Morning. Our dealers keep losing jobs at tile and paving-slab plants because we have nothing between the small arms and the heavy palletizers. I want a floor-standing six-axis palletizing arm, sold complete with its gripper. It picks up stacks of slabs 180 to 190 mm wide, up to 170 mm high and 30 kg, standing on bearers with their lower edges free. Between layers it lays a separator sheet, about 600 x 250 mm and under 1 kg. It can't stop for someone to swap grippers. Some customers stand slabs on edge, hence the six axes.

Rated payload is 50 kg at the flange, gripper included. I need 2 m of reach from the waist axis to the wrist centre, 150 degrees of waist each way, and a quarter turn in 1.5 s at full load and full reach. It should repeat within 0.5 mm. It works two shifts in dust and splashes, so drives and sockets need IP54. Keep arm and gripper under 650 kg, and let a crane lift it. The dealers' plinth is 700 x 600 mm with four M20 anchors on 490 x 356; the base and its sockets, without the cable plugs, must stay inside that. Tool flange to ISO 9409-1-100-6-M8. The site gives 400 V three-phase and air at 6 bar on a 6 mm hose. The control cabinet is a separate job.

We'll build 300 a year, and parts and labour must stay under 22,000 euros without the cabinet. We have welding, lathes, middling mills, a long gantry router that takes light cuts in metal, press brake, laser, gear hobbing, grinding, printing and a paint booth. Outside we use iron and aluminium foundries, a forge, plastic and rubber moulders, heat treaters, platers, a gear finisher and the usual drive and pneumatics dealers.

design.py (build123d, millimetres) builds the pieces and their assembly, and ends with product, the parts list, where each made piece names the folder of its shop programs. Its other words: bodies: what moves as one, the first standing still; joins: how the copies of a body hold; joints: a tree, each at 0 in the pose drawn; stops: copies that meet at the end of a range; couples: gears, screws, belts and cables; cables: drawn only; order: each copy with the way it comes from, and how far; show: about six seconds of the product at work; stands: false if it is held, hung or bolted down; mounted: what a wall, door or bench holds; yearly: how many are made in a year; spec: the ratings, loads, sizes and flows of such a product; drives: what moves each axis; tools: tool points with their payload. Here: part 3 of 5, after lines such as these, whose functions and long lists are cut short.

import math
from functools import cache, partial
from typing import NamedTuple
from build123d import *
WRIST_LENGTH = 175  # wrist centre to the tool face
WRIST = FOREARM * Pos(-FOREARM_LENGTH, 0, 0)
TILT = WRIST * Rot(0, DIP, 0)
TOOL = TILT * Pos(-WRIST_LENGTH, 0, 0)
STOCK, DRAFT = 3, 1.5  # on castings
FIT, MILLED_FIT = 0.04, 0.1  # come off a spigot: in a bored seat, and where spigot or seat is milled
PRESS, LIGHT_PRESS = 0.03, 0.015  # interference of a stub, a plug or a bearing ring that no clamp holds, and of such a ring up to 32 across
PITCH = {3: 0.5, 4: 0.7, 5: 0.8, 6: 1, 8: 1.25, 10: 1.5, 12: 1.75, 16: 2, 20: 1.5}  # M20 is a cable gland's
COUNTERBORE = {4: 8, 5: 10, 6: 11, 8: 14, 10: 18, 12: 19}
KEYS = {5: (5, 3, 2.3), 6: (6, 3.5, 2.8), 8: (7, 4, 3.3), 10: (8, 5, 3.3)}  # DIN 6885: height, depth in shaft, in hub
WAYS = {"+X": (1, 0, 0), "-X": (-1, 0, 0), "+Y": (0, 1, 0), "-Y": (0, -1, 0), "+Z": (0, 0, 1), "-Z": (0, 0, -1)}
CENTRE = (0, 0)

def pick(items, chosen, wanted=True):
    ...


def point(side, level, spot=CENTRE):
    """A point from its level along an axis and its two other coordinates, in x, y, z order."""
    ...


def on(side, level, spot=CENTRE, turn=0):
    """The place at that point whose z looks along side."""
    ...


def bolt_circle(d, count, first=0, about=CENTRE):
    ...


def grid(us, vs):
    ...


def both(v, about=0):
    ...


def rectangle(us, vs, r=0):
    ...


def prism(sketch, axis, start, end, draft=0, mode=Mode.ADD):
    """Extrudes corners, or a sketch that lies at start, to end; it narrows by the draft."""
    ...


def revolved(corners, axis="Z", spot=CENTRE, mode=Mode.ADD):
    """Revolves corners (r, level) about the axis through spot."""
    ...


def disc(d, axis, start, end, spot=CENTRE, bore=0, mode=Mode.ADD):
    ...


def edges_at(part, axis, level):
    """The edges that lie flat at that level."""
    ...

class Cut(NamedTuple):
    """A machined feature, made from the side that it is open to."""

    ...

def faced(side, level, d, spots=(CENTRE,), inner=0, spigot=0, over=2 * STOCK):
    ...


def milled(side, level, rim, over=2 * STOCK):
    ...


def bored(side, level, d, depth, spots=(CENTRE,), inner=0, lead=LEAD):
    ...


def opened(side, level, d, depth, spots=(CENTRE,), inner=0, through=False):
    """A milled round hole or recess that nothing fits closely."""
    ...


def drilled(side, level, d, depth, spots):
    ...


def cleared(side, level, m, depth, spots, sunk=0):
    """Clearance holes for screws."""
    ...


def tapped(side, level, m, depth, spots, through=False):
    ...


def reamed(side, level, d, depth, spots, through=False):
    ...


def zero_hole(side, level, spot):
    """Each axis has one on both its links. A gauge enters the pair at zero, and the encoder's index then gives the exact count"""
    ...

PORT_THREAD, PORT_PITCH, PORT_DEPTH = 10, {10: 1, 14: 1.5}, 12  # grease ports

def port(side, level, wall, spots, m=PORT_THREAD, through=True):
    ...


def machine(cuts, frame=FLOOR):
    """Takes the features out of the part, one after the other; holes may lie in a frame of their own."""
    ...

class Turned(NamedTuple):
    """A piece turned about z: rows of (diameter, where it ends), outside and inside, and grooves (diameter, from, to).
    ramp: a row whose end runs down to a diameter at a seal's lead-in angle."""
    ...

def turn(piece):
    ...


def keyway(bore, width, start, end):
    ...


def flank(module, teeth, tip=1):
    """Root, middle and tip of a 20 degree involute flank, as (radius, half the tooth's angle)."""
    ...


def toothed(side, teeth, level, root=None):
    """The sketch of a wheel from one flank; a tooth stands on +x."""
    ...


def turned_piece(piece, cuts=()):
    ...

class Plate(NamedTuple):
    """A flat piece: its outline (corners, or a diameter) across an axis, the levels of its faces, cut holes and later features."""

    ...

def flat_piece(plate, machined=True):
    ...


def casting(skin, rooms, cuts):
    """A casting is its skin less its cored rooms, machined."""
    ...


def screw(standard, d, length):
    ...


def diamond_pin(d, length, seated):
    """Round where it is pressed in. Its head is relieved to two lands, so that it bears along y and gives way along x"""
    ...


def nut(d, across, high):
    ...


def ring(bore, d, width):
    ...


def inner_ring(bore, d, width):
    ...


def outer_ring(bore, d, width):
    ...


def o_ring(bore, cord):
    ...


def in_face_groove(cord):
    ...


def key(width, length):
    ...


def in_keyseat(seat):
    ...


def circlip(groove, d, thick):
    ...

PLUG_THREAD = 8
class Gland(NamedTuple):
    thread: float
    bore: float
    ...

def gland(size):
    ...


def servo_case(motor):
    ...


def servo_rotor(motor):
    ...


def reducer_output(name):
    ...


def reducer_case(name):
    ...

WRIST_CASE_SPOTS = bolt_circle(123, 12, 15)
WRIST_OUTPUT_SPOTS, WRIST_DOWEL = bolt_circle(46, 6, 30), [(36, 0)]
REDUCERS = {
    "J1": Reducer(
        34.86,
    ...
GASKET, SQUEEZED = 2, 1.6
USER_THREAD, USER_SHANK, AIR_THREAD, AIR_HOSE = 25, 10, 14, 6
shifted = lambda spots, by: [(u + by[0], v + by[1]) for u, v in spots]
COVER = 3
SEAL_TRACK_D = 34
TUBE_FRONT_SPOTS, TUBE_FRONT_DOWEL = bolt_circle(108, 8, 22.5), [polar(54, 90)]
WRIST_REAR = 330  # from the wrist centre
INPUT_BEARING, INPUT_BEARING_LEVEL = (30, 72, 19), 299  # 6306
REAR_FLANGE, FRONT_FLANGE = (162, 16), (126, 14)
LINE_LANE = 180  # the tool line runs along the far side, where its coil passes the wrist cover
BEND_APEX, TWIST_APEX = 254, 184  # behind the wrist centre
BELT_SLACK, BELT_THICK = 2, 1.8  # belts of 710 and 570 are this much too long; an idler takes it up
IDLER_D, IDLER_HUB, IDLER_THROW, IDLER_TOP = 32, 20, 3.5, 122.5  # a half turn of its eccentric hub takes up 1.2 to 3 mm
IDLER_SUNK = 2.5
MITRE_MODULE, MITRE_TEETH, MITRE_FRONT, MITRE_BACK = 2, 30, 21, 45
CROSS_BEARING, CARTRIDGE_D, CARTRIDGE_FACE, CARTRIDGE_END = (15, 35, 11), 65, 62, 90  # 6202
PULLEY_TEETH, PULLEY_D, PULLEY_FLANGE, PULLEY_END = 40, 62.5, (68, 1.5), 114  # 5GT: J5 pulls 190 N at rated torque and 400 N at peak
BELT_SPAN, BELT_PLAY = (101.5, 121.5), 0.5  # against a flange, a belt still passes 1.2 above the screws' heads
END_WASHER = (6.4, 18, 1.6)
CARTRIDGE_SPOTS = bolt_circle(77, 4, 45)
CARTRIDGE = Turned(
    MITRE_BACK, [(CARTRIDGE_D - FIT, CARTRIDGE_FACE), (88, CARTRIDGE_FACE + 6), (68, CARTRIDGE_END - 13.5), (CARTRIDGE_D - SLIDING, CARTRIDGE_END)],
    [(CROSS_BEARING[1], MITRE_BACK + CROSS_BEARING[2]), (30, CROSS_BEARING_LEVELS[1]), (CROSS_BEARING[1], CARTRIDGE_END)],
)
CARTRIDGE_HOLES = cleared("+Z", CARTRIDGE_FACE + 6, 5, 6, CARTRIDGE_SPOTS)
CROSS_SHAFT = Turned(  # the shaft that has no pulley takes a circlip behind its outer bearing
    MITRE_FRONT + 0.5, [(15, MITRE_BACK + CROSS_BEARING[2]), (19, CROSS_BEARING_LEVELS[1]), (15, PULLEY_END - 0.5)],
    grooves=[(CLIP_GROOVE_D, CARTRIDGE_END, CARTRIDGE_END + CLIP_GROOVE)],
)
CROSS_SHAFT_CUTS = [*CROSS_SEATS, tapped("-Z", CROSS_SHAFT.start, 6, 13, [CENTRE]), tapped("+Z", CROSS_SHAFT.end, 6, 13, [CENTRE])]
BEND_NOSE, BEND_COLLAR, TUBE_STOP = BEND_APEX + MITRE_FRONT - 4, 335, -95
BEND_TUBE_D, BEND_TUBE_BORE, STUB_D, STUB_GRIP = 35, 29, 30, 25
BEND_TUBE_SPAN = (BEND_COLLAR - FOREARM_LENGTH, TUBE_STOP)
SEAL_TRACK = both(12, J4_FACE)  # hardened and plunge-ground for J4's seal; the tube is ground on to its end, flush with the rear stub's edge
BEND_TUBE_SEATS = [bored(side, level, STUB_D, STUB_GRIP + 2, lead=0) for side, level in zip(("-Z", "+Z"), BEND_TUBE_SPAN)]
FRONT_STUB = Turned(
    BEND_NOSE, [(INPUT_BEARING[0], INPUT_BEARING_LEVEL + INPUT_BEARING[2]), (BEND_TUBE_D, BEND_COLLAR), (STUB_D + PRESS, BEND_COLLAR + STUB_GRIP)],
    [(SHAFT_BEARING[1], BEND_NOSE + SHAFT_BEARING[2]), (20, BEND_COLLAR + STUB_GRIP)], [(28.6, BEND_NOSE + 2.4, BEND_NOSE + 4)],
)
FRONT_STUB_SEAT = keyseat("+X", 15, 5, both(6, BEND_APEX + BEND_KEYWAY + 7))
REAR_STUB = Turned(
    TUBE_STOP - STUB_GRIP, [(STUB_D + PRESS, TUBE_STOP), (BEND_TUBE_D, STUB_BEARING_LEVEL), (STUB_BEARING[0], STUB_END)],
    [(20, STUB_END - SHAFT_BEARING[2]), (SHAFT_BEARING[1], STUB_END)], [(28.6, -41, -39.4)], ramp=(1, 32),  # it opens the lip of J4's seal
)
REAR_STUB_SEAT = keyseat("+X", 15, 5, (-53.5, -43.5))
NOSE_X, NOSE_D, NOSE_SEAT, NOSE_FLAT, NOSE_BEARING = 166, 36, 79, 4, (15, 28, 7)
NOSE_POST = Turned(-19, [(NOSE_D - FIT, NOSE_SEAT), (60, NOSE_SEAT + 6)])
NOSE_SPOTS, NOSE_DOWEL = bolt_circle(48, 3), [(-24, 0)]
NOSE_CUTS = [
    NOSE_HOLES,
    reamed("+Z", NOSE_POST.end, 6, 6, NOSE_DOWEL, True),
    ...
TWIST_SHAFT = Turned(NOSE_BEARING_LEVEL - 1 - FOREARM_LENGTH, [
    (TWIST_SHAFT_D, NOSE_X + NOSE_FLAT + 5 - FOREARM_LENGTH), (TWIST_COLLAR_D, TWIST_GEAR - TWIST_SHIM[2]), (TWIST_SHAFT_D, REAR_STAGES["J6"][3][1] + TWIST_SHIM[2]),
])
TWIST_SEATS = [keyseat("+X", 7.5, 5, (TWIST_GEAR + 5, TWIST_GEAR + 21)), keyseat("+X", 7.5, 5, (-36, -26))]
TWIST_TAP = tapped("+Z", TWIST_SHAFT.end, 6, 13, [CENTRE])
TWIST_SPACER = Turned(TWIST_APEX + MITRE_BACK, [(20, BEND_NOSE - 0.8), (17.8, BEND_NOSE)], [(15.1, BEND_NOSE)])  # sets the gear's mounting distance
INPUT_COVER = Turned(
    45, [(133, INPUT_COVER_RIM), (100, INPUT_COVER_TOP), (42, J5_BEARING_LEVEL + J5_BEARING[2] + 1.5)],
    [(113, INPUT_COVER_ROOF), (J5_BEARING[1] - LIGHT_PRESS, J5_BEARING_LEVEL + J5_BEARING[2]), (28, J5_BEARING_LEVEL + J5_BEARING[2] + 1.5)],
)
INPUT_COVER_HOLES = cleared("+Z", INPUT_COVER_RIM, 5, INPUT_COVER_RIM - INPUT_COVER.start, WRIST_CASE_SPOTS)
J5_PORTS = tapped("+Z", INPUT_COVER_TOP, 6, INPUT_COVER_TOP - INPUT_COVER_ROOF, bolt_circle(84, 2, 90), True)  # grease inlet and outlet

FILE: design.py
def make_input_cover():
    return turned_piece(INPUT_COVER, [INPUT_COVER_HOLES, J5_PORTS])


def make_nose_post():
    return turned_piece(NOSE_POST, NOSE_CUTS)


@cache
def make_cartridge():
    return turned_piece(CARTRIDGE, [CARTRIDGE_HOLES])


@cache
def make_cross_shaft():
    return turned_piece(CROSS_SHAFT, CROSS_SHAFT_CUTS)


def make_front_stub():
    return turned_piece(FRONT_STUB, [FRONT_STUB_SEAT])


def make_rear_stub():
    return turned_piece(REAR_STUB, [REAR_STUB_SEAT])


def make_bend_tube():
    with BuildPart() as part:
        disc(BEND_TUBE_D, "Z", BEND_TUBE_SPAN[0], SEAL_TRACK[0], bore=BEND_TUBE_BORE)
        disc(SEAL_TRACK_D, "Z", SEAL_TRACK[0], TUBE_STOP, bore=BEND_TUBE_BORE)
        machine(BEND_TUBE_SEATS)
    return part.part


def make_twist_shaft():
    return turned_piece(TWIST_SHAFT, [*TWIST_SEATS, TWIST_TAP])


def make_twist_spacer():
    return turned_piece(TWIST_SPACER)


@cache
def mitre_gear(bore, hub, keyed_from=0):
    """Straight bevel teeth, drawn from the spur gear of the back cone toward the apex at z = 0."""
    cone, pitch = math.sqrt(0.5), MITRE_MODULE * MITRE_TEETH / 2
    back = [(r * cone, 2 * pitch - r * cone, half / cone) for r, half in flank(MITRE_MODULE, MITRE_TEETH / cone)]
    with BuildPart() as part:
        loft([toothed([(r * level / z, half) for r, z, half in back], MITRE_TEETH, level) for level in (MITRE_FRONT, pitch + 3)], ruled=True)
        revolved([(0, 0), (2 * pitch, 0), (0, 2 * pitch)], mode=Mode.INTERSECT)
        turn(Turned(pitch, [(hub, MITRE_BACK - 1), (bore + 6, MITRE_BACK)]))
        disc(bore + 0.02, "Z", 0, MITRE_BACK, mode=Mode.SUBTRACT)
        keyway(bore, 5, keyed_from, MITRE_BACK)
    return part.part


@cache
def pulley(start, end, bell=0):
    """Its hub reaches from start to end; a bell is the room for a bearing inside the rim."""
    (flange, thick), low, high = PULLEY_FLANGE, BELT_SPAN[0] - BELT_PLAY, BELT_SPAN[1] + BELT_PLAY
    with BuildPart() as part:
        disc(PULLEY_D, "Z", low, high)
        with Locations((0, 0, sum(BELT_SPAN) / 2)), PolarLocations(PULLEY_D / 2 - 0.5, PULLEY_TEETH):
            Cylinder(1.5, high - low + 1, mode=Mode.SUBTRACT)
        disc(flange, "Z", low - thick, low)
        disc(flange, "Z", high, high + thick)
        if bell:
            disc(bell, "Z", low - thick, start + 3, mode=Mode.SUBTRACT)
        disc(20 if bell else 21, "Z", start, end)
        disc(24, "Z", end, high + thick, mode=Mode.SUBTRACT)
        disc(15.02, "Z", start, end, mode=Mode.SUBTRACT)
        keyway(15, 5, start, end)
    return part.part


def belt_dip(centres, r):
    """The slope of the span that the idler presses in, and how high its middle lies for a radius r about the pulleys."""
    slope = math.acos(centres / (centres + BELT_SLACK))
    return slope, (r - centres / 2 * math.sin(slope)) / math.cos(slope)


IDLER_REACH = PULLEY_D / 2 + BELT_THICK + IDLER_D / 2


def idler_spot(centres):
    return centres / 2, belt_dip(centres, IDLER_REACH)[1]


def belt(centres):
    def loop(r):
        slope, middle = belt_dip(centres, r)
        high = r * (1 + math.sin(slope)) / math.cos(slope)
        return [(-r, -r, r), (centres + r, -r, r), (centres + r, high, r), (centres / 2, middle, IDLER_REACH - r), (-r, high, r)]

    with BuildPart() as part:
        prism(loop(PULLEY_D / 2 + BELT_THICK - 0.02), "Z", *BELT_SPAN)
        prism(loop(PULLEY_D / 2 + 0.02), "Z", *BELT_SPAN, mode=Mode.SUBTRACT)
    return part.part


@cache
def make_idler_hub():
    with BuildPart() as part:
        disc(IDLER_HUB, "Z", CHEEK_OUT, IDLER_TOP)
        prism(bolt_circle(22 / math.cos(math.pi / 6), 6), "Z", CHEEK_OUT, BELT_SPAN[0] - 1.5)
        machine([cleared("+Z", IDLER_TOP, 6, IDLER_TOP - CHEEK_OUT, [(IDLER_THROW, 0)], sunk=IDLER_SUNK)])
    return part.part


# ---------------------------------------------------------------- Wrist housing: two long cheeks and a gear case that tapers to the tube
CHEEK_R, CHEEK_LENGTH, CHEEK_IN, CHEEK_OUT = 80, 228, 76, 94
FORK_ROOT, BEND_BOSS_R, BEND_BOSS_IN = 130, 72, 54  # the boss under J5's reducer widens to the cheek's edge, and leaves 12 round the recess
J5_FACE, J5_SEAT = 45, 78
WRIST_ROWS = [  # x, half y, half z, fullness
    (120, 90, 66, 4), (150, 91, 74, 4), (185, 92, 77, 4), (220, 92, 77, 4), (255, 90, 75, 3.6), (290, 78, 69, 2.7), (322, 60, 60, 2),
]
BEND_BEARING = (CARTRIDGE_D, 90, 13)  # 6913
CAP_PILOT, CAP_SPOTS = 100, bolt_circle(112, 6, 30)
BEARING_CAP = Turned(  # holds the 6913 against a shoulder; the inner ring floats on its cartridge, and two screws jack cap and bearing off
    CARTRIDGE_END - BEND_BEARING[2], [(CAP_PILOT - MILLED_FIT, CHEEK_OUT), (124, CHEEK_OUT + 3)],
    [(BEND_BEARING[1] - PRESS, CARTRIDGE_END), (84, CARTRIDGE_END + 0.5), (68, CHEEK_OUT + 3)],
)
CAP_CUTS = [cleared("+Z", BEARING_CAP.end, 5, 3, CAP_SPOTS), tapped("+Z", BEARING_CAP.end, 5, 3, bolt_circle(112, 2), True)]
COVER_SCREW_R = 73
WRIST_COVER_SPOTS = grid([CHEEK_LENGTH * k / 3 for k in range(4)], both(COVER_SCREW_R))
WRIST_PORT, WRIST_DRAIN = port("+Z", 86, 31, [(175, 0)]), port("-Z", -83, 28, [(232, 0)])
NOSE_DOWEL_HOLE = reamed("-Z", -NOSE_SEAT, 6, 9, shifted(NOSE_DOWEL, (NOSE_X, 0)))
BRACKET_X = 49  # the hose bracket lies under the far cheek
BRACKET_TAPS = tapped("-Z", -CHEEK_R, 6, 12, grid(both(10, BRACKET_X), [(CHEEK_IN + CHEEK_OUT) / 2]))
WRIST_ZERO = zero_hole("-X", -CHEEK_R, (-(CHEEK_IN + CHEEK_OUT) / 2, 0))
WRIST_DOWEL_HOLE = reamed("+X", WRIST_REAR, 8, 12, TUBE_FRONT_DOWEL)


def stadium(r):
    return rectangle((-r, CHEEK_LENGTH + r), both(r), r)


def cheek_cuts(side, apex):
    sign = sum(WAYS[side])
    return [
        milled(side, sign * CHEEK_OUT, stadium(CHEEK_R + 5), over=7),
        opened(side, sign * CHEEK_OUT, 90, CHEEK_OUT - CARTRIDGE_FACE, [(apex, 0)], inner=58),
        bored(side, sign * CARTRIDGE_FACE, CARTRIDGE_D, 22, [(apex, 0)], inner=58),
        tapped(side, sign * CARTRIDGE_FACE, 5, 12.5, shifted(CARTRIDGE_SPOTS, (apex, 0))),
        tapped(side, sign * CHEEK_OUT, 4, 11, WRIST_COVER_SPOTS),
        tapped(side, sign * CHEEK_OUT, 6, 11, [(idler_spot(apex)[0] + IDLER_THROW, -sign * idler_spot(apex)[1])]),
    ]


WRIST_CUTS = [
    *cheek_cuts("+Y", BEND_APEX),
    opened("+Y", CHEEK_OUT, 134, CHEEK_OUT - J5_SEAT, inner=104),
    bored("+Y", J5_SEAT, 113, J5_SEAT - BEND_BOSS_IN + 1, inner=104),
    tapped("+Y", J5_SEAT, 5, 15.5, WRIST_CASE_SPOTS),
    *cheek_cuts("-Y", TWIST_APEX),
    bored("-Y", -CHEEK_OUT, CAP_PILOT, CHEEK_OUT - CHEEK_IN + 1, inner=92),
    tapped("-Y", -CHEEK_OUT, 5, 11, CAP_SPOTS),
    faced("+X", WRIST_REAR, FRONT_FLANGE[0] + 10, inner=60, over=7),
    bored("+X", WRIST_REAR, INPUT_BEARING[1], WRIST_REAR - INPUT_BEARING_LEVEL, inner=60),
    opened("+X", INPUT_BEARING_LEVEL, 66, 16, inner=60, through=True),
    tapped("+X", WRIST_REAR, 8, 19, TUBE_FRONT_SPOTS),
    WRIST_DOWEL_HOLE,
    faced("+Z", WRIST_PORT.level, 38, WRIST_PORT.spots, over=4),
    WRIST_PORT,
    faced("-Z", -NOSE_SEAT, 70, [(NOSE_X, 0)], over=4),
    bored("-Z", -NOSE_SEAT, NOSE_D, 42, [(NOSE_X, 0)]),
    tapped("-Z", -NOSE_SEAT, 5, 12, shifted(NOSE_SPOTS, (NOSE_X, 0))),
    NOSE_DOWEL_HOLE,
    faced("-Z", WRIST_DRAIN.level, 34, WRIST_DRAIN.spots, over=4),
    WRIST_DRAIN,
    BRACKET_TAPS,
]


def oval(x, half_y, half_z, fullness):
    """A section between an ellipse (2) and a rounded square."""
    bulge = lambda u, v: (abs(u) ** fullness + abs(v) ** fullness) ** (-1 / fullness)
    spots = [(x, half_y * u * bulge(u, v), half_z * v * bulge(u, v)) for u, v in bolt_circle(2, 24, 90)]
    return Face(Wire(Edge.make_spline(spots, periodic=True, parameters=list(range(25)))))


def drafted_plan(corners):
    """A plan that narrows up and down from the parting at z = 0."""
    with BuildPart(mode=Mode.PRIVATE) as plan:
        for z in both(CHEEK_R + 10):
            prism(corners, "Z", 0, z, 1.2)
    return plan.part


@cache
def wrist_housing_skin():
    outer = CHEEK_OUT + STOCK + 2
    with BuildPart() as case:
        loft([oval(*row) for row in WRIST_ROWS])
        add(drafted_plan(rectangle((FORK_ROOT, 400), both(120))), mode=Mode.INTERSECT)
    with BuildPart() as cheek:
        prism(stadium(CHEEK_R), "Y", 0, outer + 1)
        plan = [(-100, CHEEK_IN), (FORK_ROOT + 2, CHEEK_IN, 10), (FORK_ROOT + 22, 63, 10), (400, 63), (400, outer), (-100, outer)]
        add(drafted_plan(plan), mode=Mode.INTERSECT)
    with BuildPart() as boss:
        root = CHEEK_R - 0.5
        revolved([(0, BEND_BOSS_IN - 1), (BEND_BOSS_R, BEND_BOSS_IN - 1), (root, CHEEK_IN - 2), (root, CHEEK_IN + 5), (0, CHEEK_IN + 5)], "Y")
        add(drafted_plan(rectangle(both(100), (BEND_BOSS_IN, outer))), mode=Mode.INTERSECT)
    with BuildPart() as part:
        add(cheek.part)
        mirror(about=Plane.XZ)
        add(boss.part)
        add(case.part)
        revolved([(0, 306), (FRONT_FLANGE[0] / 2, 308), (FRONT_FLANGE[0] / 2, WRIST_REAR + STOCK), (0, WRIST_REAR + 5)], "X")
        for cut, sign, foot in ((WRIST_PORT, 1, 40), (WRIST_DRAIN, -1, 17)):  # a hump on top, and a boss below
            revolved([(0, 69 * sign), (foot, 69 * sign), (13, cut.level + STOCK * sign), (0, cut.level + STOCK * sign)], "Z", cut.spots[0])
        revolved([(0, -66), (33, -66), (31, -NOSE_SEAT - STOCK), (0, -NOSE_SEAT - STOCK)], "Z", (NOSE_X, 0))
    return part.part


@cache
def wrist_housing_rooms():
    with BuildPart() as room:
        prism(rectangle((FORK_ROOT + 12, 294), both(64), 26), "Z", *both(56))
        fillet(edges_at(room, "Z", 56) + edges_at(room, "Z", -56), 22)
        for sign, apex in ((1, BEND_APEX), (-1, TWIST_APEX)):
            revolved([(0, 42 * sign), (49, 42 * sign, 4), (54, 70 * sign), (0, 70 * sign)], "Y", (apex, 0), Mode.SUBTRACT)
        for sign, apex in ((1, BEND_APEX), (-1, TWIST_APEX)):
            recess = (CARTRIDGE_FACE + STOCK) * sign
            revolved([(0, 0), (29, 0), (29, recess), (42, recess), (42, 135 * sign), (0, 137 * sign)], "Y", (apex, 0))
        revolved([(0, 270), (30, 270), (30, WRIST_REAR + 45), (0, WRIST_REAR + 46)], "X")
    with BuildPart() as bearing_side:
        revolved([(0, -137), (46, -135), (46, -CHEEK_IN + 20), (0, -CHEEK_IN + 22)], "Y")
    with BuildPart() as reducer_side:
        revolved([(0, BEND_BOSS_IN - 22), (52, BEND_BOSS_IN - 20), (52, 135), (0, 137)], "Y")
    return [room.part, bearing_side.part, reducer_side.part]


def make_wrist_housing():
    return casting(wrist_housing_skin(), wrist_housing_rooms(), [*WRIST_CUTS, WRIST_ZERO])


def make_bearing_cap():
    return turned_piece(BEARING_CAP, CAP_CUTS)


# The bracket reaches round the far cover, and holds a swivel eye on J5's axis, so that J5 draws no line
BRACKET_THICK, BRACKET_BEND, BRACKET_OUT, BRACKET_HALF = 4, 4, 150, 19
BRACKET_UNDER, BRACKET_KNEE = -CHEEK_R - BRACKET_THICK, -60
BRACKET_SIDE = [  # above the bend
    (BRACKET_X + BRACKET_HALF, BRACKET_KNEE, 10), (8, 13, 10), (-13, 13, 10), (-13, -8, 10), (BRACKET_X - BRACKET_HALF, BRACKET_KNEE, 10),
]
BRACKET_HOLES = cleared("-Z", BRACKET_UNDER, 6, BRACKET_THICK, BRACKET_TAPS.spots)
HOSE_EYE_HOLE = cleared("+Y", BRACKET_OUT, 6, BRACKET_THICK, [CENTRE])
HOSE_EYE_BORE, HOSE_EYE_RIM, HOSE_EYE_STUD = 22, 12, 12


def make_hose_bracket():
    inside = BRACKET_OUT - BRACKET_THICK
    angle = [(CHEEK_IN, BRACKET_UNDER), (BRACKET_OUT, BRACKET_UNDER, BRACKET_BEND + BRACKET_THICK), (BRACKET_OUT, CHEEK_R), (inside, CHEEK_R),
             (inside, -CHEEK_R, BRACKET_BEND), (CHEEK_IN, -CHEEK_R)]
    with BuildPart() as part:
        prism(angle, "X", *both(CHEEK_R))
        prism([(x, BRACKET_UNDER) for x in both(BRACKET_HALF, BRACKET_X)] + BRACKET_SIDE, "Y", CHEEK_IN, BRACKET_OUT, mode=Mode.INTERSECT)
        machine([BRACKET_HOLES, HOSE_EYE_HOLE])
    return part.part


def make_hose_eye():
    centre, r = LINE_LANE - BRACKET_OUT, HOSE_EYE_BORE / 2
    with BuildPart() as part:
        turn(Turned(-HOSE_EYE_STUD, [(6, 0), (14, 5), (8, centre - r - 4)]))
        revolved(rectangle((r, r + HOSE_EYE_RIM), both(HOSE_EYE_RIM / 2), HOSE_EYE_RIM / 2 - 0.5), "X", (0, centre))
    return part.part


COVER_CROWN, COVER_ROOF, COVER_RIM, COVER_SEAT = 134, 5, 12, 110
COVER_SETBACK = 1.5  # from the cheek's edge, so that the cast skin never stands proud under the hose bracket
COVER_BOSS_R, COVER_BOSS_FOOT = 8.5, 101  # a boss inside backs each screw's scallop, and runs out above the input cover's screws
WRIST_COVER_HOLES = cleared("+Y", COVER_SEAT, 4, COVER_SEAT - CHEEK_OUT, WRIST_COVER_SPOTS)
SCALLOPS = [milled("+Y", COVER_SEAT, rectangle(both(4.5, x), both(12, z + math.copysign(7.5, z)), 4.5), COVER_CROWN - COVER_SEAT) for x, z in WRIST_COVER_SPOTS]
WRIST_COVER_CUTS = [milled("-Y", CHEEK_OUT, stadium(CHEEK_R + 5), over=4), *SCALLOPS, WRIST_COVER_HOLES]


@cache
def wrist_cover_rooms():
    with BuildPart() as room:
        prism(stadium(CHEEK_R - COVER_RIM), "Y", CHEEK_OUT - STOCK, COVER_CROWN - COVER_ROOF, 3)
        fillet(edges_at(room, "Y", COVER_CROWN - COVER_ROOF), 10)
        prism(stadium(CHEEK_R - COVER_RIM), "Y", CHEEK_OUT - STOCK, CHEEK_OUT - 30, 3)
        boss = [(0, COVER_BOSS_FOOT), (5, COVER_BOSS_FOOT), (COVER_BOSS_R, COVER_SEAT - 3, 4), (COVER_BOSS_R + 1, COVER_CROWN), (0, COVER_CROWN)]
        for spot in WRIST_COVER_SPOTS:
            revolved(boss, "Y", spot, Mode.SUBTRACT)
    return [room.part]


@cache
def wrist_cover_skin():
    with BuildPart() as part:
        prism(stadium(CHEEK_R - COVER_SETBACK), "Y", CHEEK_OUT - STOCK, COVER_CROWN, 2)
        fillet(edges_at(part, "Y", COVER_CROWN), 18)
    return part.part


@cache
def make_wrist_cover():
    return casting(wrist_cover_skin(), wrist_cover_rooms(), WRIST_COVER_CUTS)


# ---------------------------------------------------------------- Tilting body and tool flange
TILT_HUB_R, NOSE_R, NOSE_FACE, TILT_FLOOR = 48, 74, -105, 36
J6_FACE = NOSE_FACE - 45
J5, J5_OUTPUT = WRIST * on("+Y", J5_FACE), TILT * on("+Y", J5_FACE)
J6 = TILT * on("+X", J6_FACE)
TILT_DOWEL = reamed("+Y", J5_FACE, 6, 7, WRIST_DOWEL)
J5_RELIEF = 115  # the face for J5's output runs on into the collar, so that only milled metal passes the reducer's case
TILT_CUTS = [
    faced("-X", NOSE_FACE, 2 * NOSE_R + 8, inner=83, over=7),
    bored("-X", NOSE_FACE, 113, 5, inner=83),
    opened("-X", NOSE_FACE + 5, 90, -CARTRIDGE_FACE - NOSE_FACE - 5, inner=58),
    bored("-X", -CARTRIDGE_FACE, CARTRIDGE_D, 22, inner=58),
    tapped("-X", NOSE_FACE, 5, 15.5, WRIST_CASE_SPOTS),
    tapped("-X", -CARTRIDGE_FACE, 5, 12.5, CARTRIDGE_SPOTS),
    faced("-Y", -CARTRIDGE_FACE, 2 * TILT_HUB_R + 6, inner=58, over=6),
    bored("-Y", -CARTRIDGE_FACE, CARTRIDGE_D, 22, inner=58),
    tapped("-Y", -CARTRIDGE_FACE, 5, 12.5, CARTRIDGE_SPOTS),
    opened("-Y", TILT_FLOOR - 3, COUNTERBORE[8], 3, WRIST_OUTPUT_SPOTS),
    faced("+Y", J5_FACE, J5_RELIEF, over=8),
    bored("+Y", J5_FACE, 24, 4),
    cleared("+Y", J5_FACE, 8, J5_FACE - TILT_FLOOR + 1, WRIST_OUTPUT_SPOTS),
    TILT_DOWEL,
]
TILT_PORTS = [  # inlet and outlet of the mitre gears' room and of the J6 reducer's
    port(side, sign * r, wall, [spot]) for r, wall, spot in ((TILT_HUB_R, 14, (0, 5)), (NOSE_R, 31, (-91, 0))) for side, sign in (("+Z", 1), ("-Z", -1))
]
TILT_JIG = [*TILT_PORTS, zero_hole("-Y", -NOSE_R, (-92, 0))]  # this hole serves J5 and J6


@cache
def tilting_body_skin():
    with BuildPart() as part:
        revolved([(0, -CARTRIDGE_FACE - 7), (TILT_HUB_R, -CARTRIDGE_FACE - 2), (TILT_HUB_R, J5_FACE + 2), (0, J5_FACE + 7)], "Y")
        revolved([(0, -10), (43.5, -10), (43.5, -53, 4), (51.5, -60, 4), (52, -75, 3), (NOSE_R, -84, 2), (NOSE_R, NOSE_FACE - STOCK),
                  (40, NOSE_FACE - 6), (0, NOSE_FACE - 6)], "X")
    return part.part


@cache
def tilting_body_rooms():
    with BuildPart() as room:
        revolved([(0, -106), (29, -105), (29, -44), (36, -38, 4), (36, TILT_FLOOR - 2, 4), (0, TILT_FLOOR - 2)], "Y")
        revolved([(0, -12), (33.5, -12), (33.5, -40), (29, -44), (29, -CARTRIDGE_FACE - STOCK), (41.5, -CARTRIDGE_FACE - STOCK), (41.5, NOSE_FACE - 45),
                  (0, NOSE_FACE - 46)], "X")
    return [room.part]


def make_tilting_body():
    return casting(tilting_body_skin(), tilting_body_rooms(), [*TILT_CUTS, *TILT_JIG])


# A tab under two of J6's case screws holds a flared bush. It leads the tool line on to the flange, inside the gripper's sweep
TAB_FACE, TAB_THICK, TAB_SCREWS = NOSE_FACE - REDUCERS["wrist"].case_cuts[0].depth, 4, (0, 11)
BUSH_SPOT, BUSH_THREAD, BUSH_BORE, BUSH_SPAN = (92, 0), 25, 18, (-10, 10)
TAB_HOLES = cleared("-X", TAB_FACE - TAB_THICK, 5, TAB_THICK, pick(WRIST_CASE_SPOTS, TAB_SCREWS))
HOSE_TAB = Plate(
    [(53.5, -22, 1), (110, -22, 16), (110, 22, 16), (53.5, 22, 1), (59.5, 0, 57)], "X", (TAB_FACE - TAB_THICK, TAB_FACE),
    [drilled("-X", TAB_FACE - TAB_THICK, BUSH_THREAD + 0.5, TAB_THICK, [BUSH_SPOT])], [TAB_HOLES],
)


def make_hose_tab():
    return flat_piece(HOSE_TAB)


def make_hose_bush():
    (start, end), r, shank = BUSH_SPAN, BUSH_BORE / 2, BUSH_THREAD / 2
    with BuildPart() as part:
        revolved([(r, start, 3), (shank, start), (shank, 0), (r + 9, 0), (r + 9, end, 1), (r, end, 7.5)])
    return part.part


# ISO 9409-1-100-6-M8: six M8 on a circle of 100, a pilot of 63 H7 and a dowel of 8
TOOL_SPOTS, TOOL_DOWEL, TOOL_PILOT = bolt_circle(100, 6, 30), [(50, 0)], 63
FLANGE_THICK = WRIST_LENGTH + J6_FACE
ON_TOOL = TOOL * on("+X", 0)  # z = 0 is the tool face, +z the wrist
TOOL_FLANGE = Turned(0, [(125, FLANGE_THICK - 2), (90, FLANGE_THICK)], [(TOOL_PILOT, 7), (24, FLANGE_THICK)])
FLANGE_HOLES = cleared("-Z", 7, 8, FLANGE_THICK - 7, WRIST_OUTPUT_SPOTS, sunk=9)
FLANGE_DOWELS = [reamed("+Z", FLANGE_THICK, 6, 8, WRIST_DOWEL), reamed("-Z", 0, 8, 11, TOOL_DOWEL)]
FLANGE_CUTS = [FLANGE_HOLES, tapped("-Z", 0, 8, FLANGE_THICK - 2, TOOL_SPOTS, True), *FLANGE_DOWELS]
FLANGE_ZERO = zero_hole("-X", -TOOL_FLANGE.outside[0][0] / 2, (0, 12))


def make_tool_flange():
    return turned_piece(TOOL_FLANGE, [*FLANGE_CUTS, FLANGE_ZERO])


# ---------------------------------------------------------------- Gripper: x = 0 is the tool face
ADAPTER_THICK, BLOCK_PILOT = 20, 40
ADAPTER = Turned(-ADAPTER_THICK - 4, [(BLOCK_PILOT - FIT, -ADAPTER_THICK), (125, 0), (TOOL_PILOT - FIT, 5)], [(25, 5)])
ADAPTER_CUTS = [cleared("+Z", 0, 8, ADAPTER_THICK, TOOL_SPOTS), reamed("+Z", 0, 8, ADAPTER_THICK, TOOL_DOWEL, True)]
BLOCK_SPAN, BLOCK_HALF, BLOCK_BACK = (-147, -ADAPTER_THICK), (60, 72), 15
BLOCK_POCKET, BLOCK_POCKET_R = (53, 58), 16
TOOL_X = -85  # the middle of the clamp and of the suction frame
POST_SPOTS, POST_DOWELS = grid(both(15, TOOL_X), both(15)), grid(both(22, TOOL_X), [0])  # two dowels pass through each post
HOSE_BORE, HOSE_GLAND, HOSE_ENTRY = 18, Gland(16, 10, 20, 7), (-48, 0)

HOSE_ELBOW = (26, 16)  # where the tool line leaves its plug: toward the wrist, and off the block
LID_SPOTS = grid(both(45), both(65))
BLOCK_HOLES = cleared("+X", BLOCK_SPAN[1], 8, BLOCK_BACK, TOOL_SPOTS)
BLOCK_WALL = BLOCK_HALF[1] - BLOCK_POCKET[1]
BLOCK_CUTS = [
    milled("-X", BLOCK_SPAN[1] - BLOCK_BACK, rectangle(both(BLOCK_POCKET[0]), both(BLOCK_POCKET[1]), BLOCK_POCKET_R), BLOCK_SPAN[1] - BLOCK_SPAN[0] - BLOCK_BACK),
    tapped("-X", BLOCK_SPAN[0], 4, 10, LID_SPOTS),
    bored("+X", BLOCK_SPAN[1], BLOCK_PILOT, 5),
    BLOCK_HOLES,
    reamed("+X", BLOCK_SPAN[1], 8, 9, TOOL_DOWEL),
    *[tapped(side, z, 8, BLOCK_WALL, POST_SPOTS, True) for side, z in zip(("-Z", "+Z"), both(BLOCK_HALF[1]))],
    *[reamed(side, z, 8, BLOCK_WALL, POST_DOWELS, True) for side, z in zip(("-Z", "+Z"), both(BLOCK_HALF[1]))],
    *[drilled(side, z, HOSE_BORE, BLOCK_WALL, [(TOOL_X, 0)]) for side, z in zip(("-Z", "+Z"), both(BLOCK_HALF[1]))],
    drilled("+Y", BLOCK_HALF[0], HOSE_GLAND.thread + 0.5, BLOCK_HALF[0] - BLOCK_POCKET[0], [HOSE_ENTRY]),
    drilled("-Y", -BLOCK_HALF[0], AIR_THREAD + 0.5, BLOCK_HALF[0] - BLOCK_POCKET[0], [HOSE_ENTRY]),  # exhaust
]
LID_OUTSIDE = BLOCK_SPAN[0] - SQUEEZED - COVER
VALVE_SPOTS, VALVE_SIZE = grid(both(28), both(14)), (72, 40, 34)
LID_HOLES = cleared("-X", LID_OUTSIDE, 4, COVER, LID_SPOTS + VALVE_SPOTS)
BLOCK_LID = Plate(rectangle(both(BLOCK_HALF[0]), both(BLOCK_HALF[1]), 1), "X", (LID_OUTSIDE, LID_OUTSIDE + COVER), [LID_HOLES])
LID_GASKET = Plate(  # a full sheet, so that it seals the valve terminal's screws too
    BLOCK_LID.rim, "X", (BLOCK_SPAN[0] - GASKET, BLOCK_SPAN[0]), [cleared("-X", BLOCK_SPAN[0] - GASKET, 4, GASKET, LID_HOLES.spots)],
)
JAW_LINES = [(4, -3, -3), (4, 3, -3), (2.5, -2, 3), (2.5, 2, 3)]  # diameter and place of each line in the block's two hose bores
CUP_LINES = [(4, x, y) for x, y in grid(both(3), both(3))]
SILENCER = Turned(-12, [(AIR_HOSE, 0), (12, 20)])
VALVE_TAPS = tapped("-X", BLOCK_SPAN[0], 4, 10, VALVE_SPOTS)


def make_adapter():
    return turned_piece(ADAPTER, ADAPTER_CUTS)


def make_tool_block():
    with BuildPart() as part:
        prism(rectangle(both(BLOCK_HALF[0]), both(BLOCK_HALF[1])), "X", *BLOCK_SPAN)
        machine(BLOCK_CUTS)
    return part.part


def make_block_lid():
    return flat_piece(BLOCK_LID)


def make_lid_gasket():
    return flat_piece(LID_GASKET)


def hose_seal(lines):
    """It is split, and closes a hose bore in the block's wall round its lines."""
    with BuildPart() as part:
        disc(HOSE_BORE, "Z", -BLOCK_WALL, 0)
        for d, x, y in lines:
            disc(d, "Z", -BLOCK_WALL, 0, (x, y), mode=Mode.SUBTRACT)
    return part.part


def make_tool_line_gland():
    reach, high = HOSE_ELBOW
    with BuildPart() as part:
        disc(HOSE_GLAND.thread, "Z", -HOSE_GLAND.shank, 0)
        prism(bolt_circle(HOSE_GLAND.across / math.cos(math.pi / 6), 6), "Z", 0, HOSE_GLAND.high)
        disc(14, "Z", HOSE_GLAND.high, high)
        revolved([(0, -9), (8, -9, 3), (8, reach, 2), (0, reach)], "X", (0, high))
    return part.part


def make_valve_terminal():
    y, z, x = VALVE_SIZE
    with BuildPart() as part:
        prism(rectangle(both(y / 2), both(z / 2), 2), "X", BLOCK_SPAN[0], BLOCK_SPAN[0] + 16)
        for middle in (-27, -9, 9, 27):  # 5/2 valve with check valves, 2/2 valve, vacuum ejector, pressure switch
            prism(rectangle(both(8, middle), both(z / 2), 2), "X", BLOCK_SPAN[0] + 16, BLOCK_SPAN[0] + x)
        machine([VALVE_TAPS])
    return part.part


POST_D, CLAMP_POST_HIGH, FRAME_POST_HIGH = 60, 44, 22
post = lambda high: Turned(0, [(POST_D, high)], [(HOSE_BORE, high)])
post_holes = lambda high: [
    cleared("+Z", high, 8, high, shifted(POST_SPOTS, (-TOOL_X, 0))), reamed("+Z", high, 8, high, shifted(POST_DOWELS, (-TOOL_X, 0)), True),
]


def make_clamp_post():
    return turned_piece(post(CLAMP_POST_HIGH), post_holes(CLAMP_POST_HIGH))


def make_frame_post():
    return turned_piece(post(FRAME_POST_HIGH), post_holes(FRAME_POST_HIGH))


# The clamp: one jaw is fixed, the other runs on two rails
PLATE_TOP = -BLOCK_HALF[1] - CLAMP_POST_HIGH
PLATE_UNDER = PLATE_TOP - 12
JAW_GAP, JAW_STROKE, JAW_THICK, JAW_HALF, PAD_THICK = 212, 30, 12, 70, 3
FIXED_FACE, MOVING_FACE = both(JAW_GAP / 2, TOOL_X)
JAW_END, TOE_REACH = -392, 6  # each toe reaches this far beyond its pad
RAIL_MIDDLE, RAIL_SEAT = -42, PLATE_UNDER + 1.5  # each rail lies in a milled slot
RAIL_Y, RAIL_X, RAIL_HIGH, CARRIAGE_HIGH = both(50), both(80, RAIL_MIDDLE), 15, 28  # profile rail of size 15
RAIL_SPOTS = grid([RAIL_MIDDLE + 60 * k for k in (-1, 0, 1)], RAIL_Y)
CYLINDER_LENGTH, ROD_OUT = 45 + JAW_STROKE, 8 + JAW_STROKE  # ISO 21287, bore 50
SLIDE_SPAN, SLIDE_TOP, SLIDE_UNDER = (FIXED_FACE + CYLINDER_LENGTH + ROD_OUT, MOVING_FACE), PLATE_UNDER - 4, RAIL_SEAT - 52
CARRIAGE_X = both(30.5, sum(SLIDE_SPAN) / 2)  # two on each rail: the grip's 240 N m is 2 kN on each
CARRIAGE_UNDER = RAIL_SEAT - CARRIAGE_HIGH
CARRIAGE_SPOTS = grid(both(13), both(13))
ROD_Z = PLATE_UNDER - 34
GUSSET_Y, GUSSET_THICK, GUSSET_SIZE = both(65), 10, (52, 64)
GUSSET_TOP_X, GUSSET_SIDE_Z = (FIXED_FACE + 22, FIXED_FACE + 42), (PLATE_UNDER - 26, PLATE_UNDER - 52)
JAW_TOP_SPOTS = grid([FIXED_FACE - JAW_THICK / 2], (-40, 0, 40))
CYLINDER_SPOTS = grid(both(23.25), both(23.25, ROD_Z))  # ISO 21287, bore 50
SLIDE_JAW_SPOTS = grid(both(18), (SLIDE_TOP - 9, SLIDE_UNDER + 10))
TOE_SPOTS = grid([FIXED_FACE - JAW_THICK / 2], (-50, 0, 50))
CLAMP_PLATE_HOLES = [
    cleared("+Z", PLATE_TOP, 6, 12, JAW_TOP_SPOTS),
    cleared("+Z", PLATE_TOP, 5, 12, grid(GUSSET_TOP_X, GUSSET_Y)),
    cleared("+Z", PLATE_TOP, 8, 12, POST_SPOTS),
    drilled("+Z", PLATE_TOP, HOSE_BORE, 12, [(TOOL_X, 0)]),
]
CLAMP_PLATE_SEATS = [
    *[Cut("keyseat", "-Z", RAIL_SEAT, [CENTRE], 15, RAIL_SEAT - PLATE_UNDER, rim=rectangle((RAIL_X[0] - 9, RAIL_X[1] + 9), both(7.55, y), 7.5)) for y in RAIL_Y],
    tapped("-Z", RAIL_SEAT, 4, PLATE_TOP - RAIL_SEAT, RAIL_SPOTS, True),
    reamed("-Z", PLATE_UNDER, 8, 12, POST_DOWELS, True),
]
CLAMP_PLATE = Plate(rectangle(both(145, TOOL_X), both(75), 6), "Z", (PLATE_UNDER, PLATE_TOP), cuts=CLAMP_PLATE_HOLES + CLAMP_PLATE_SEATS)
FIXED_JAW_CUTS = [
    cleared("-X", FIXED_FACE - JAW_THICK, 8, JAW_THICK, CYLINDER_SPOTS),
    cleared("-X", FIXED_FACE - JAW_THICK, 5, JAW_THICK, grid(GUSSET_Y, GUSSET_SIDE_Z)),
    tapped("+Z", PLATE_UNDER, 6, 15, JAW_TOP_SPOTS),
    tapped("-Z", JAW_END, 5, 15, TOE_SPOTS),
]
FIXED_JAW = Plate(rectangle(both(JAW_HALF), (JAW_END, PLATE_UNDER), 1), "X", (FIXED_FACE - JAW_THICK, FIXED_FACE), cuts=FIXED_JAW_CUTS)
MOVING_JAW_HOLES = cleared("+X", MOVING_FACE + JAW_THICK, 8, JAW_THICK, SLIDE_JAW_SPOTS)
MOVING_JAW = Plate(
    [(-JAW_HALF, JAW_END, 3), (JAW_HALF, JAW_END, 3), (JAW_HALF, CARRIAGE_UNDER - 1, 3), (30, CARRIAGE_UNDER - 1, 6), (30, SLIDE_TOP, 3),
     (-30, SLIDE_TOP, 3), (-30, CARRIAGE_UNDER - 1, 6), (-JAW_HALF, CARRIAGE_UNDER - 1, 3)],
    "X", (MOVING_FACE, MOVING_FACE + JAW_THICK), cuts=[MOVING_JAW_HOLES, tapped("-Z", JAW_END, 5, 15, grid([MOVING_FACE + JAW_THICK / 2], (-50, 0, 50)))],
)
GUSSET = Plate(
    [(FIXED_FACE, PLATE_UNDER), (FIXED_FACE + GUSSET_SIZE[0], PLATE_UNDER), (FIXED_FACE + GUSSET_SIZE[0], PLATE_UNDER - 28, 4),
     (FIXED_FACE + 20, PLATE_UNDER - GUSSET_SIZE[1], 4), (FIXED_FACE, PLATE_UNDER - GUSSET_SIZE[1])],
    "Y", both(GUSSET_THICK / 2),
    cuts=[tapped("+Z", PLATE_UNDER, 5, 15, grid(GUSSET_TOP_X, [0])), tapped("-X", FIXED_FACE, 5, 15, grid([0], GUSSET_SIDE_Z))],
)
TOE_HOLES = cleared("-Z", JAW_END - 4, 5, 4, TOE_SPOTS)
TOE = Plate(rectangle((FIXED_FACE - JAW_THICK - 2, FIXED_FACE + PAD_THICK + TOE_REACH), both(JAW_HALF), 3), "Z", (JAW_END - 4, JAW_END), [TOE_HOLES])
JAW_PAD = Plate(rectangle(both(JAW_HALF - 4), (JAW_END + 1, -200), 4), "X", (0, PAD_THICK))
SLIDE_HOLES = cleared("-Z", SLIDE_UNDER, 4, CARRIAGE_UNDER - SLIDE_UNDER, [spot for middle in grid(CARRIAGE_X, RAIL_Y) for spot in shifted(CARRIAGE_SPOTS, middle)])
ROD_SCREW = Turned(-41, [(10, -25), (12, 0), (18, 9)])  # a shoulder screw: the rod floats by 0.5 across and 0.1 along
ROD_WALL = 24.9
ROD_HOLES = [
    opened("+X", MOVING_FACE, 20, MOVING_FACE - SLIDE_SPAN[0] - ROD_WALL, [(0, ROD_Z)]),
    drilled("+X", SLIDE_SPAN[0] + ROD_WALL, 13, ROD_WALL, [(0, ROD_Z)]),
]
SLIDE_STEPS = [
    *[milled("+Z", CARRIAGE_UNDER, rectangle((SLIDE_SPAN[0] - 14, MOVING_FACE + 14), both(26, y), 10), SLIDE_TOP - CARRIAGE_UNDER) for y in both(54)],
    milled("+Z", SLIDE_TOP - 16, rectangle((SLIDE_SPAN[0] - 14, MOVING_FACE - 32), both(40), 10), 16),  # passes under the post's screws and the hoses
]
SLIDE_CUTS = [*SLIDE_STEPS, *ROD_HOLES, tapped("+X", MOVING_FACE, 8, 21, SLIDE_JAW_SPOTS), SLIDE_HOLES]


def make_clamp_plate():
    return flat_piece(CLAMP_PLATE)


def make_fixed_jaw():
    return flat_piece(FIXED_JAW)


def make_moving_jaw():
    return flat_piece(MOVING_JAW)


@cache
def make_gusset():
    return flat_piece(GUSSET)


@cache
def make_toe():
    return flat_piece(TOE)


@cache
def make_jaw_pad():
    return flat_piece(JAW_PAD)


def make_slide_block():
    with BuildPart() as part:
        prism(rectangle(both(JAW_HALF), (SLIDE_UNDER, SLIDE_TOP)), "X", *SLIDE_SPAN)
        machine(SLIDE_CUTS)
    return part.part


RAIL_HOLES = cleared("-Z", RAIL_SEAT - RAIL_HIGH, 4, RAIL_HIGH, [(x, 0) for x, y in RAIL_SPOTS if y > 0], sunk=5.3)
CARRIAGE_TAPS = tapped("-Z", CARRIAGE_UNDER, 4, 8, CARRIAGE_SPOTS)


def rail_section(grow=0):
    half, top, foot = 7.5 + grow, RAIL_SEAT, RAIL_SEAT - RAIL_HIGH - grow
    right = [(half, top), (half, top - 4), (half - 2, top - 6), (half - 2, top - 8), (half, top - 10), (half, foot)]
    return right + [(-y, z) for y, z in right[::-1]]


@cache
def make_rail():
    with BuildPart() as part:
        prism(rail_section(), "X", *RAIL_X)
        machine([RAIL_HOLES])
    return part.part


@cache
def make_carriage():
    with BuildPart() as part:
        prism(rectangle(both(17), (CARRIAGE_UNDER, RAIL_SEAT - 4.3), 1), "X", *both(20))
        prism(rectangle(both(16.5), (CARRIAGE_UNDER + 1.5, RAIL_SEAT - 4.8), 2), "X", *both(30))
        prism(rail_section(0.05), "X", *both(30), mode=Mode.SUBTRACT)
        machine([CARRIAGE_TAPS])
    return part.part


CYLINDER_HALF, PISTON = 32, (50, 14)
PISTON_FRONT = FIXED_FACE + 17 + PISTON[1] + JAW_STROKE
CYLINDER_TAPS = tapped("-X", FIXED_FACE, 8, 16, CYLINDER_SPOTS)
ROD_TAP = tapped("+X", SLIDE_SPAN[0], 10, 19, [(0, ROD_Z)])
SWITCH_X = (FIXED_FACE + 24, FIXED_FACE + 54)


def make_cylinder_barrel():
    with BuildPart() as part:
        prism(rectangle(both(CYLINDER_HALF), both(CYLINDER_HALF, ROD_Z), 5), "X", FIXED_FACE, FIXED_FACE + CYLINDER_LENGTH)
        disc(PISTON[0], "X", PISTON_FRONT - PISTON[1] - JAW_STROKE, PISTON_FRONT, (0, ROD_Z), mode=Mode.SUBTRACT)
        disc(16.1, "X", PISTON_FRONT, FIXED_FACE + CYLINDER_LENGTH, (0, ROD_Z), mode=Mode.SUBTRACT)
        prism(rectangle(both(2.5), (ROD_Z - CYLINDER_HALF, ROD_Z - CYLINDER_HALF + 4)), "X", FIXED_FACE, FIXED_FACE + CYLINDER_LENGTH, mode=Mode.SUBTRACT)
        machine([CYLINDER_TAPS])
    return part.part


def make_cylinder_rod():
    with BuildPart() as part:
        disc(PISTON[0] - 0.1, "X", PISTON_FRONT - PISTON[1], PISTON_FRONT, (0, ROD_Z))
        disc(16, "X", PISTON_FRONT, SLIDE_SPAN[0], (0, ROD_Z))
        machine([ROD_TAP])
    return part.part


def make_rod_screw():
    with BuildPart() as part:
        turn(ROD_SCREW)
        prism(bolt_circle(6 / math.cos(math.pi / 6), 6), "Z", ROD_SCREW.end, ROD_SCREW.end - 5, mode=Mode.SUBTRACT)
    return part.part


@cache
def make_jaw_switch():
    with BuildPart() as part:
        prism(rectangle(both(2.5), (ROD_Z - CYLINDER_HALF - 3, ROD_Z - CYLINDER_HALF + 4), 0.5), "X", *both(11))
    return part.part


# The suction frame for thin sheets: two bars with four cups each
CUP_PITCH, BAR_WIDTH, BAR_THICK, BEAM_THICK = 170, 25, 10, 10
BEAM_UNDER = BLOCK_HALF[1] + FRAME_POST_HIGH
BEAM_TOP = BEAM_UNDER + BEAM_THICK
BAR_TOP, BAR_X = BEAM_TOP + BAR_THICK, both(CUP_PITCH / 2, TOOL_X)
CUP_Y = [(k - 1.5) * CUP_PITCH for k in range(4)]
BAR_SCREW_Y = both(16)
BEAM_CUTS = [
    cleared("+Z", BEAM_TOP, 8, BEAM_THICK, POST_SPOTS),
    drilled("+Z", BEAM_TOP, HOSE_BORE, BEAM_THICK, [(TOOL_X, 0)]),
    tapped("+Z", BEAM_TOP, 6, BEAM_THICK, grid(BAR_X, BAR_SCREW_Y), True),
    reamed("+Z", BEAM_TOP, 8, BEAM_THICK, POST_DOWELS, True),
]
FRAME_BEAM = Plate(rectangle(both(CUP_PITCH / 2 + BAR_WIDTH / 2, TOOL_X), both(28), 4), "Z", (BEAM_UNDER, BEAM_TOP), cuts=BEAM_CUTS)
CUP_BAR = Plate(
    rectangle(both(BAR_WIDTH / 2), both(1.5 * CUP_PITCH + 30), 3), "Z", (BEAM_TOP, BAR_TOP),
    cuts=[cleared("+Z", BAR_TOP, 6, BAR_THICK, grid([0], BAR_SCREW_Y)), cleared("+Z", BAR_TOP, 8, BAR_THICK, grid([0], CUP_Y))],
)
CUP_STEM, CUP_HIGH = 19, 38


def make_frame_beam():
    return flat_piece(FRAME_BEAM)


@cache
def make_cup_bar():
    return flat_piece(CUP_BAR)


@cache
def make_suction_cup():
    with BuildPart() as part:
        revolved([(0, -CUP_STEM), (4, -CUP_STEM), (4, 0), (6.5, 0), (6.5, 4), (3, 4), (3, CUP_HIGH - 12), (5, CUP_HIGH - 12), (5, CUP_HIGH - 6),
                  (10, CUP_HIGH), (9, CUP_HIGH), (0, CUP_HIGH - 4)])
    return part.part


# ---------------------------------------------------------------- Bought parts and where they go
class Set(NamedTuple):
    """The copies of one bought part."""

    bought: str
    shape: partial
    places: list
    data: dict = {}


def heads(frame, side, level, spots=(CENTRE,)):
    return [frame * on(side, level, spot) for spot in spots]


def seats(frame, cut):
    """Where screws bear on the side that their holes are made from."""
    return heads(frame, cut.side, cut.below(cut.sunk), cut.spots)


def far_seats(frame, cut, depth=None):
    """Where screws bear on the other side."""
    return heads(frame, {"+": "-", "-": "+"}[cut.side[0]] + cut.side[1], cut.below(depth or cut.depth), cut.spots)


def lifted(places, by):
    return [place * Pos(0, 0, by) for place in places]


def taps(*cuts):
    return [
        {"male": False, "d": cut.d, "pitch": PITCH[cut.d], "from": point(cut.side, cut.level, spot), "to": point(cut.side, cut.below(cut.depth), spot)}
        for cut in cuts if cut.kind == "tap" for spot in cut.spots
    ]


def thread(d, pitch, length, male=True):
    return [{"male": male, "d": d, "pitch": pitch, "from": [0, 0, 0], "to": [0, 0, length]}]


def looks(material, finish, **more):
    return {"material": material, "finish": finish, **more}


STEEL, RUBBER = looks("steel C45", "steel"), looks("rubber NBR", "black rubber")


def screws(standard, d, length, places):
    return Set(f"{standard} M{d}x{length}", partial(screw, standard, d, length), places)


caps, buttons = partial(screws, "ISO4762"), partial(screws, "ISO7380")


def dowels(length, frame, cut):
    """Dowels that stand half a millimetre off the ends of these holes."""
    return Set(f"ISO2338 {cut.d}x{length}", partial(screw, "ISO2338", cut.d, length), heads(frame, cut.side, cut.below(cut.depth - 0.5), cut.spots))


def hard_dowels(length, frame, cut):
    return dowels(length, frame, cut)._replace(bought=f"hardened dowel ISO 8734 {cut.d}x{length}", data=looks("bearing steel 100Cr6", "steel"))


def diamond(length, frame, cut, about=CENTRE):
    """A diamond pin, pressed into this hole. It sets only the angle round the pilot or round dowel at about, and so takes up the scatter of their distance."""
    seated, (spot,) = cut.depth - 0.5, cut.spots
    foot, centre = (Vector(*point(cut.side, cut.below(seated), where)) for where in (spot, about))
    place = frame * Plane(foot, x_dir=foot - centre, z_dir=WAYS[cut.side]).location
    name = f"diamond locating pin {cut.d}x{length}, hardened and ground, shank p6"
    return Set(name, partial(diamond_pin, cut.d, length, seated), [place], looks("bearing steel 100Cr6", "steel"))


def keys(frames, seat):
    length = seat.rim[2][1] - seat.rim[0][1]
    name = f"parallel key DIN 6885 A {seat.d}x{KEYS[seat.d][0]}x{length:g}"
    return Set(name, partial(key, seat.d, length), [frame * in_keyseat(seat) for frame in frames], STEEL)


def face_seals(size, frames):
    return Set(f"ORING {size[0]}x{size[1]}", partial(o_ring, *size), [frame * in_face_groove(size[1]) for frame in frames])


def pilot_seal(piece, *frames):
    d, start, end = piece.grooves[0]
    cord = round((end - start) / 1.4, 1)
    return Set(f"ORING {d:g}x{cord:g}", partial(o_ring, d, cord), lifted(frames, (start + end) / 2))


SPRING_CLIP = looks("spring steel", "blackened steel", flexible=True)


def circlips(frame, shaft, d, thick, level):
    return Set(f"circlip DIN 471 {d}x{thick}", partial(circlip, shaft.grooves[0][0], d + min(7, 0.4 * d), thick), lifted([frame], level), SPRING_CLIP)


def lip_seal(size, frame, level):
    """Its lip is drawn 0.4 tight on the shaft."""
    return Set(f"radial shaft seal DIN 3760 {size[0] + 0.4:g}x{size[1]}x{size[2]}", partial(ring, *size), lifted([frame], level), RUBBER)


def post_dowels(length, frame, high):
    """They stand out of both ends of a post."""
    return Set(f"ISO2338 8x{length}", partial(screw, "ISO2338", 8, length), heads(frame, "+Z", (high - length) / 2, shifted(POST_DOWELS, (-TOOL_X, 0))))


def lock_nuts(d, across, high, places, pitch=1.5):
    data = looks("brass C360", "nickel", threads=thread(d, pitch, high, False))
    return Set(f"lock nut M{d}x{pitch}", partial(nut, d, across, high), places, data)


def glands(name, size, places):
    return Set(name, partial(gland, size), places, looks("PA6", "black plastic", threads=thread(size.thread, size.pitch, -size.shank)))


def set_screws(cut, servo, frames, length=6):
    """Their tips bear on a motor's shaft."""
    top = servo.shaft / 2 - 0.01 + length
    return screws("ISO4026", cut.d, length, [frame * on(cut.side, -top, cut.spots[0]) for frame in frames])


def bearing(name, number, size, places):
    bought = f"BEARING {number}" if size[0] <= 25 else f"ball bearing {number} {size[0]}x{size[1]}x{size[2]}"
    data = {} if size[0] <= 25 else looks("bearing steel 100Cr6", "steel")
    return {f"{name} {which} ring": Set(bought, partial(shape, *size), places, data) for which, shape in (("inner", inner_ring), ("outer", outer_ring))}


def motor(name, rating, servo, kilos, cases, rotors, shafts=()):
    """A servo motor's case and rotor, with the key in its shaft and the O-ring in its flange."""
    bought = f"AC servo motor 400 V {rating} with 24 V brake, thermistor and absolute encoder"
    return {
        f"{name} motor": Set(bought, partial(servo_case, servo), cases, looks("aluminium A380", "#55545a paint", grams=750 * kilos)),
        f"{name} rotor": Set(bought, partial(servo_rotor, servo), rotors, {**STEEL, "grams": 250 * kilos, "threads": taps(servo.tap)}),
        f"{name} motor key": keys(rotors, servo.seat),
        f"{name} motor seal": face_seals(servo.seal, cases),
    }


def reducer(name, size, kilos, case, output, shaft, shaft_shape, shaft_cuts=(), fitted_with="output bearings and seal"):
    unit = REDUCERS[size]
    bought = f"two-disc cycloidal reducer {unit.ratio}:1, {max(d for d, _ in unit.case.outside)} across, with {fitted_with}"
    data = lambda kg, cuts: looks("alloy steel 42CrMo4", "#4a4a4e paint", grams=1000 * kg, threads=taps(*cuts))
    return {
        f"{name} reducer case": Set(bought, partial(reducer_case, size), [case], data(kilos[0], unit.case_cuts)),
        f"{name} reducer output": Set(bought, partial(reducer_output, size), [output], data(kilos[1], unit.output_cuts)),
        f"{name} reducer input": Set(bought, shaft_shape, [shaft], data(kilos[2], shaft_cuts)),
    }


def shaft_ends(name, places):
    """A washer and a screw that draw a hub onto its shaft."""
    return {
        f"{name} washer": Set("large washer ISO 7093 M6", partial(ring, *END_WASHER), places, looks("mild steel S235", "zinc steel")),
        f"{name} screw": buttons(6, 12, lifted(places, END_WASHER[2])),
    }


def unit(bought, shape, places, material, finish, **more):
    return Set(bought, partial(shape), places, looks(material, finish, **more))


def plug_thread(m):
    return thread(m, PORT_PITCH[m], -PLUG_THREAD)
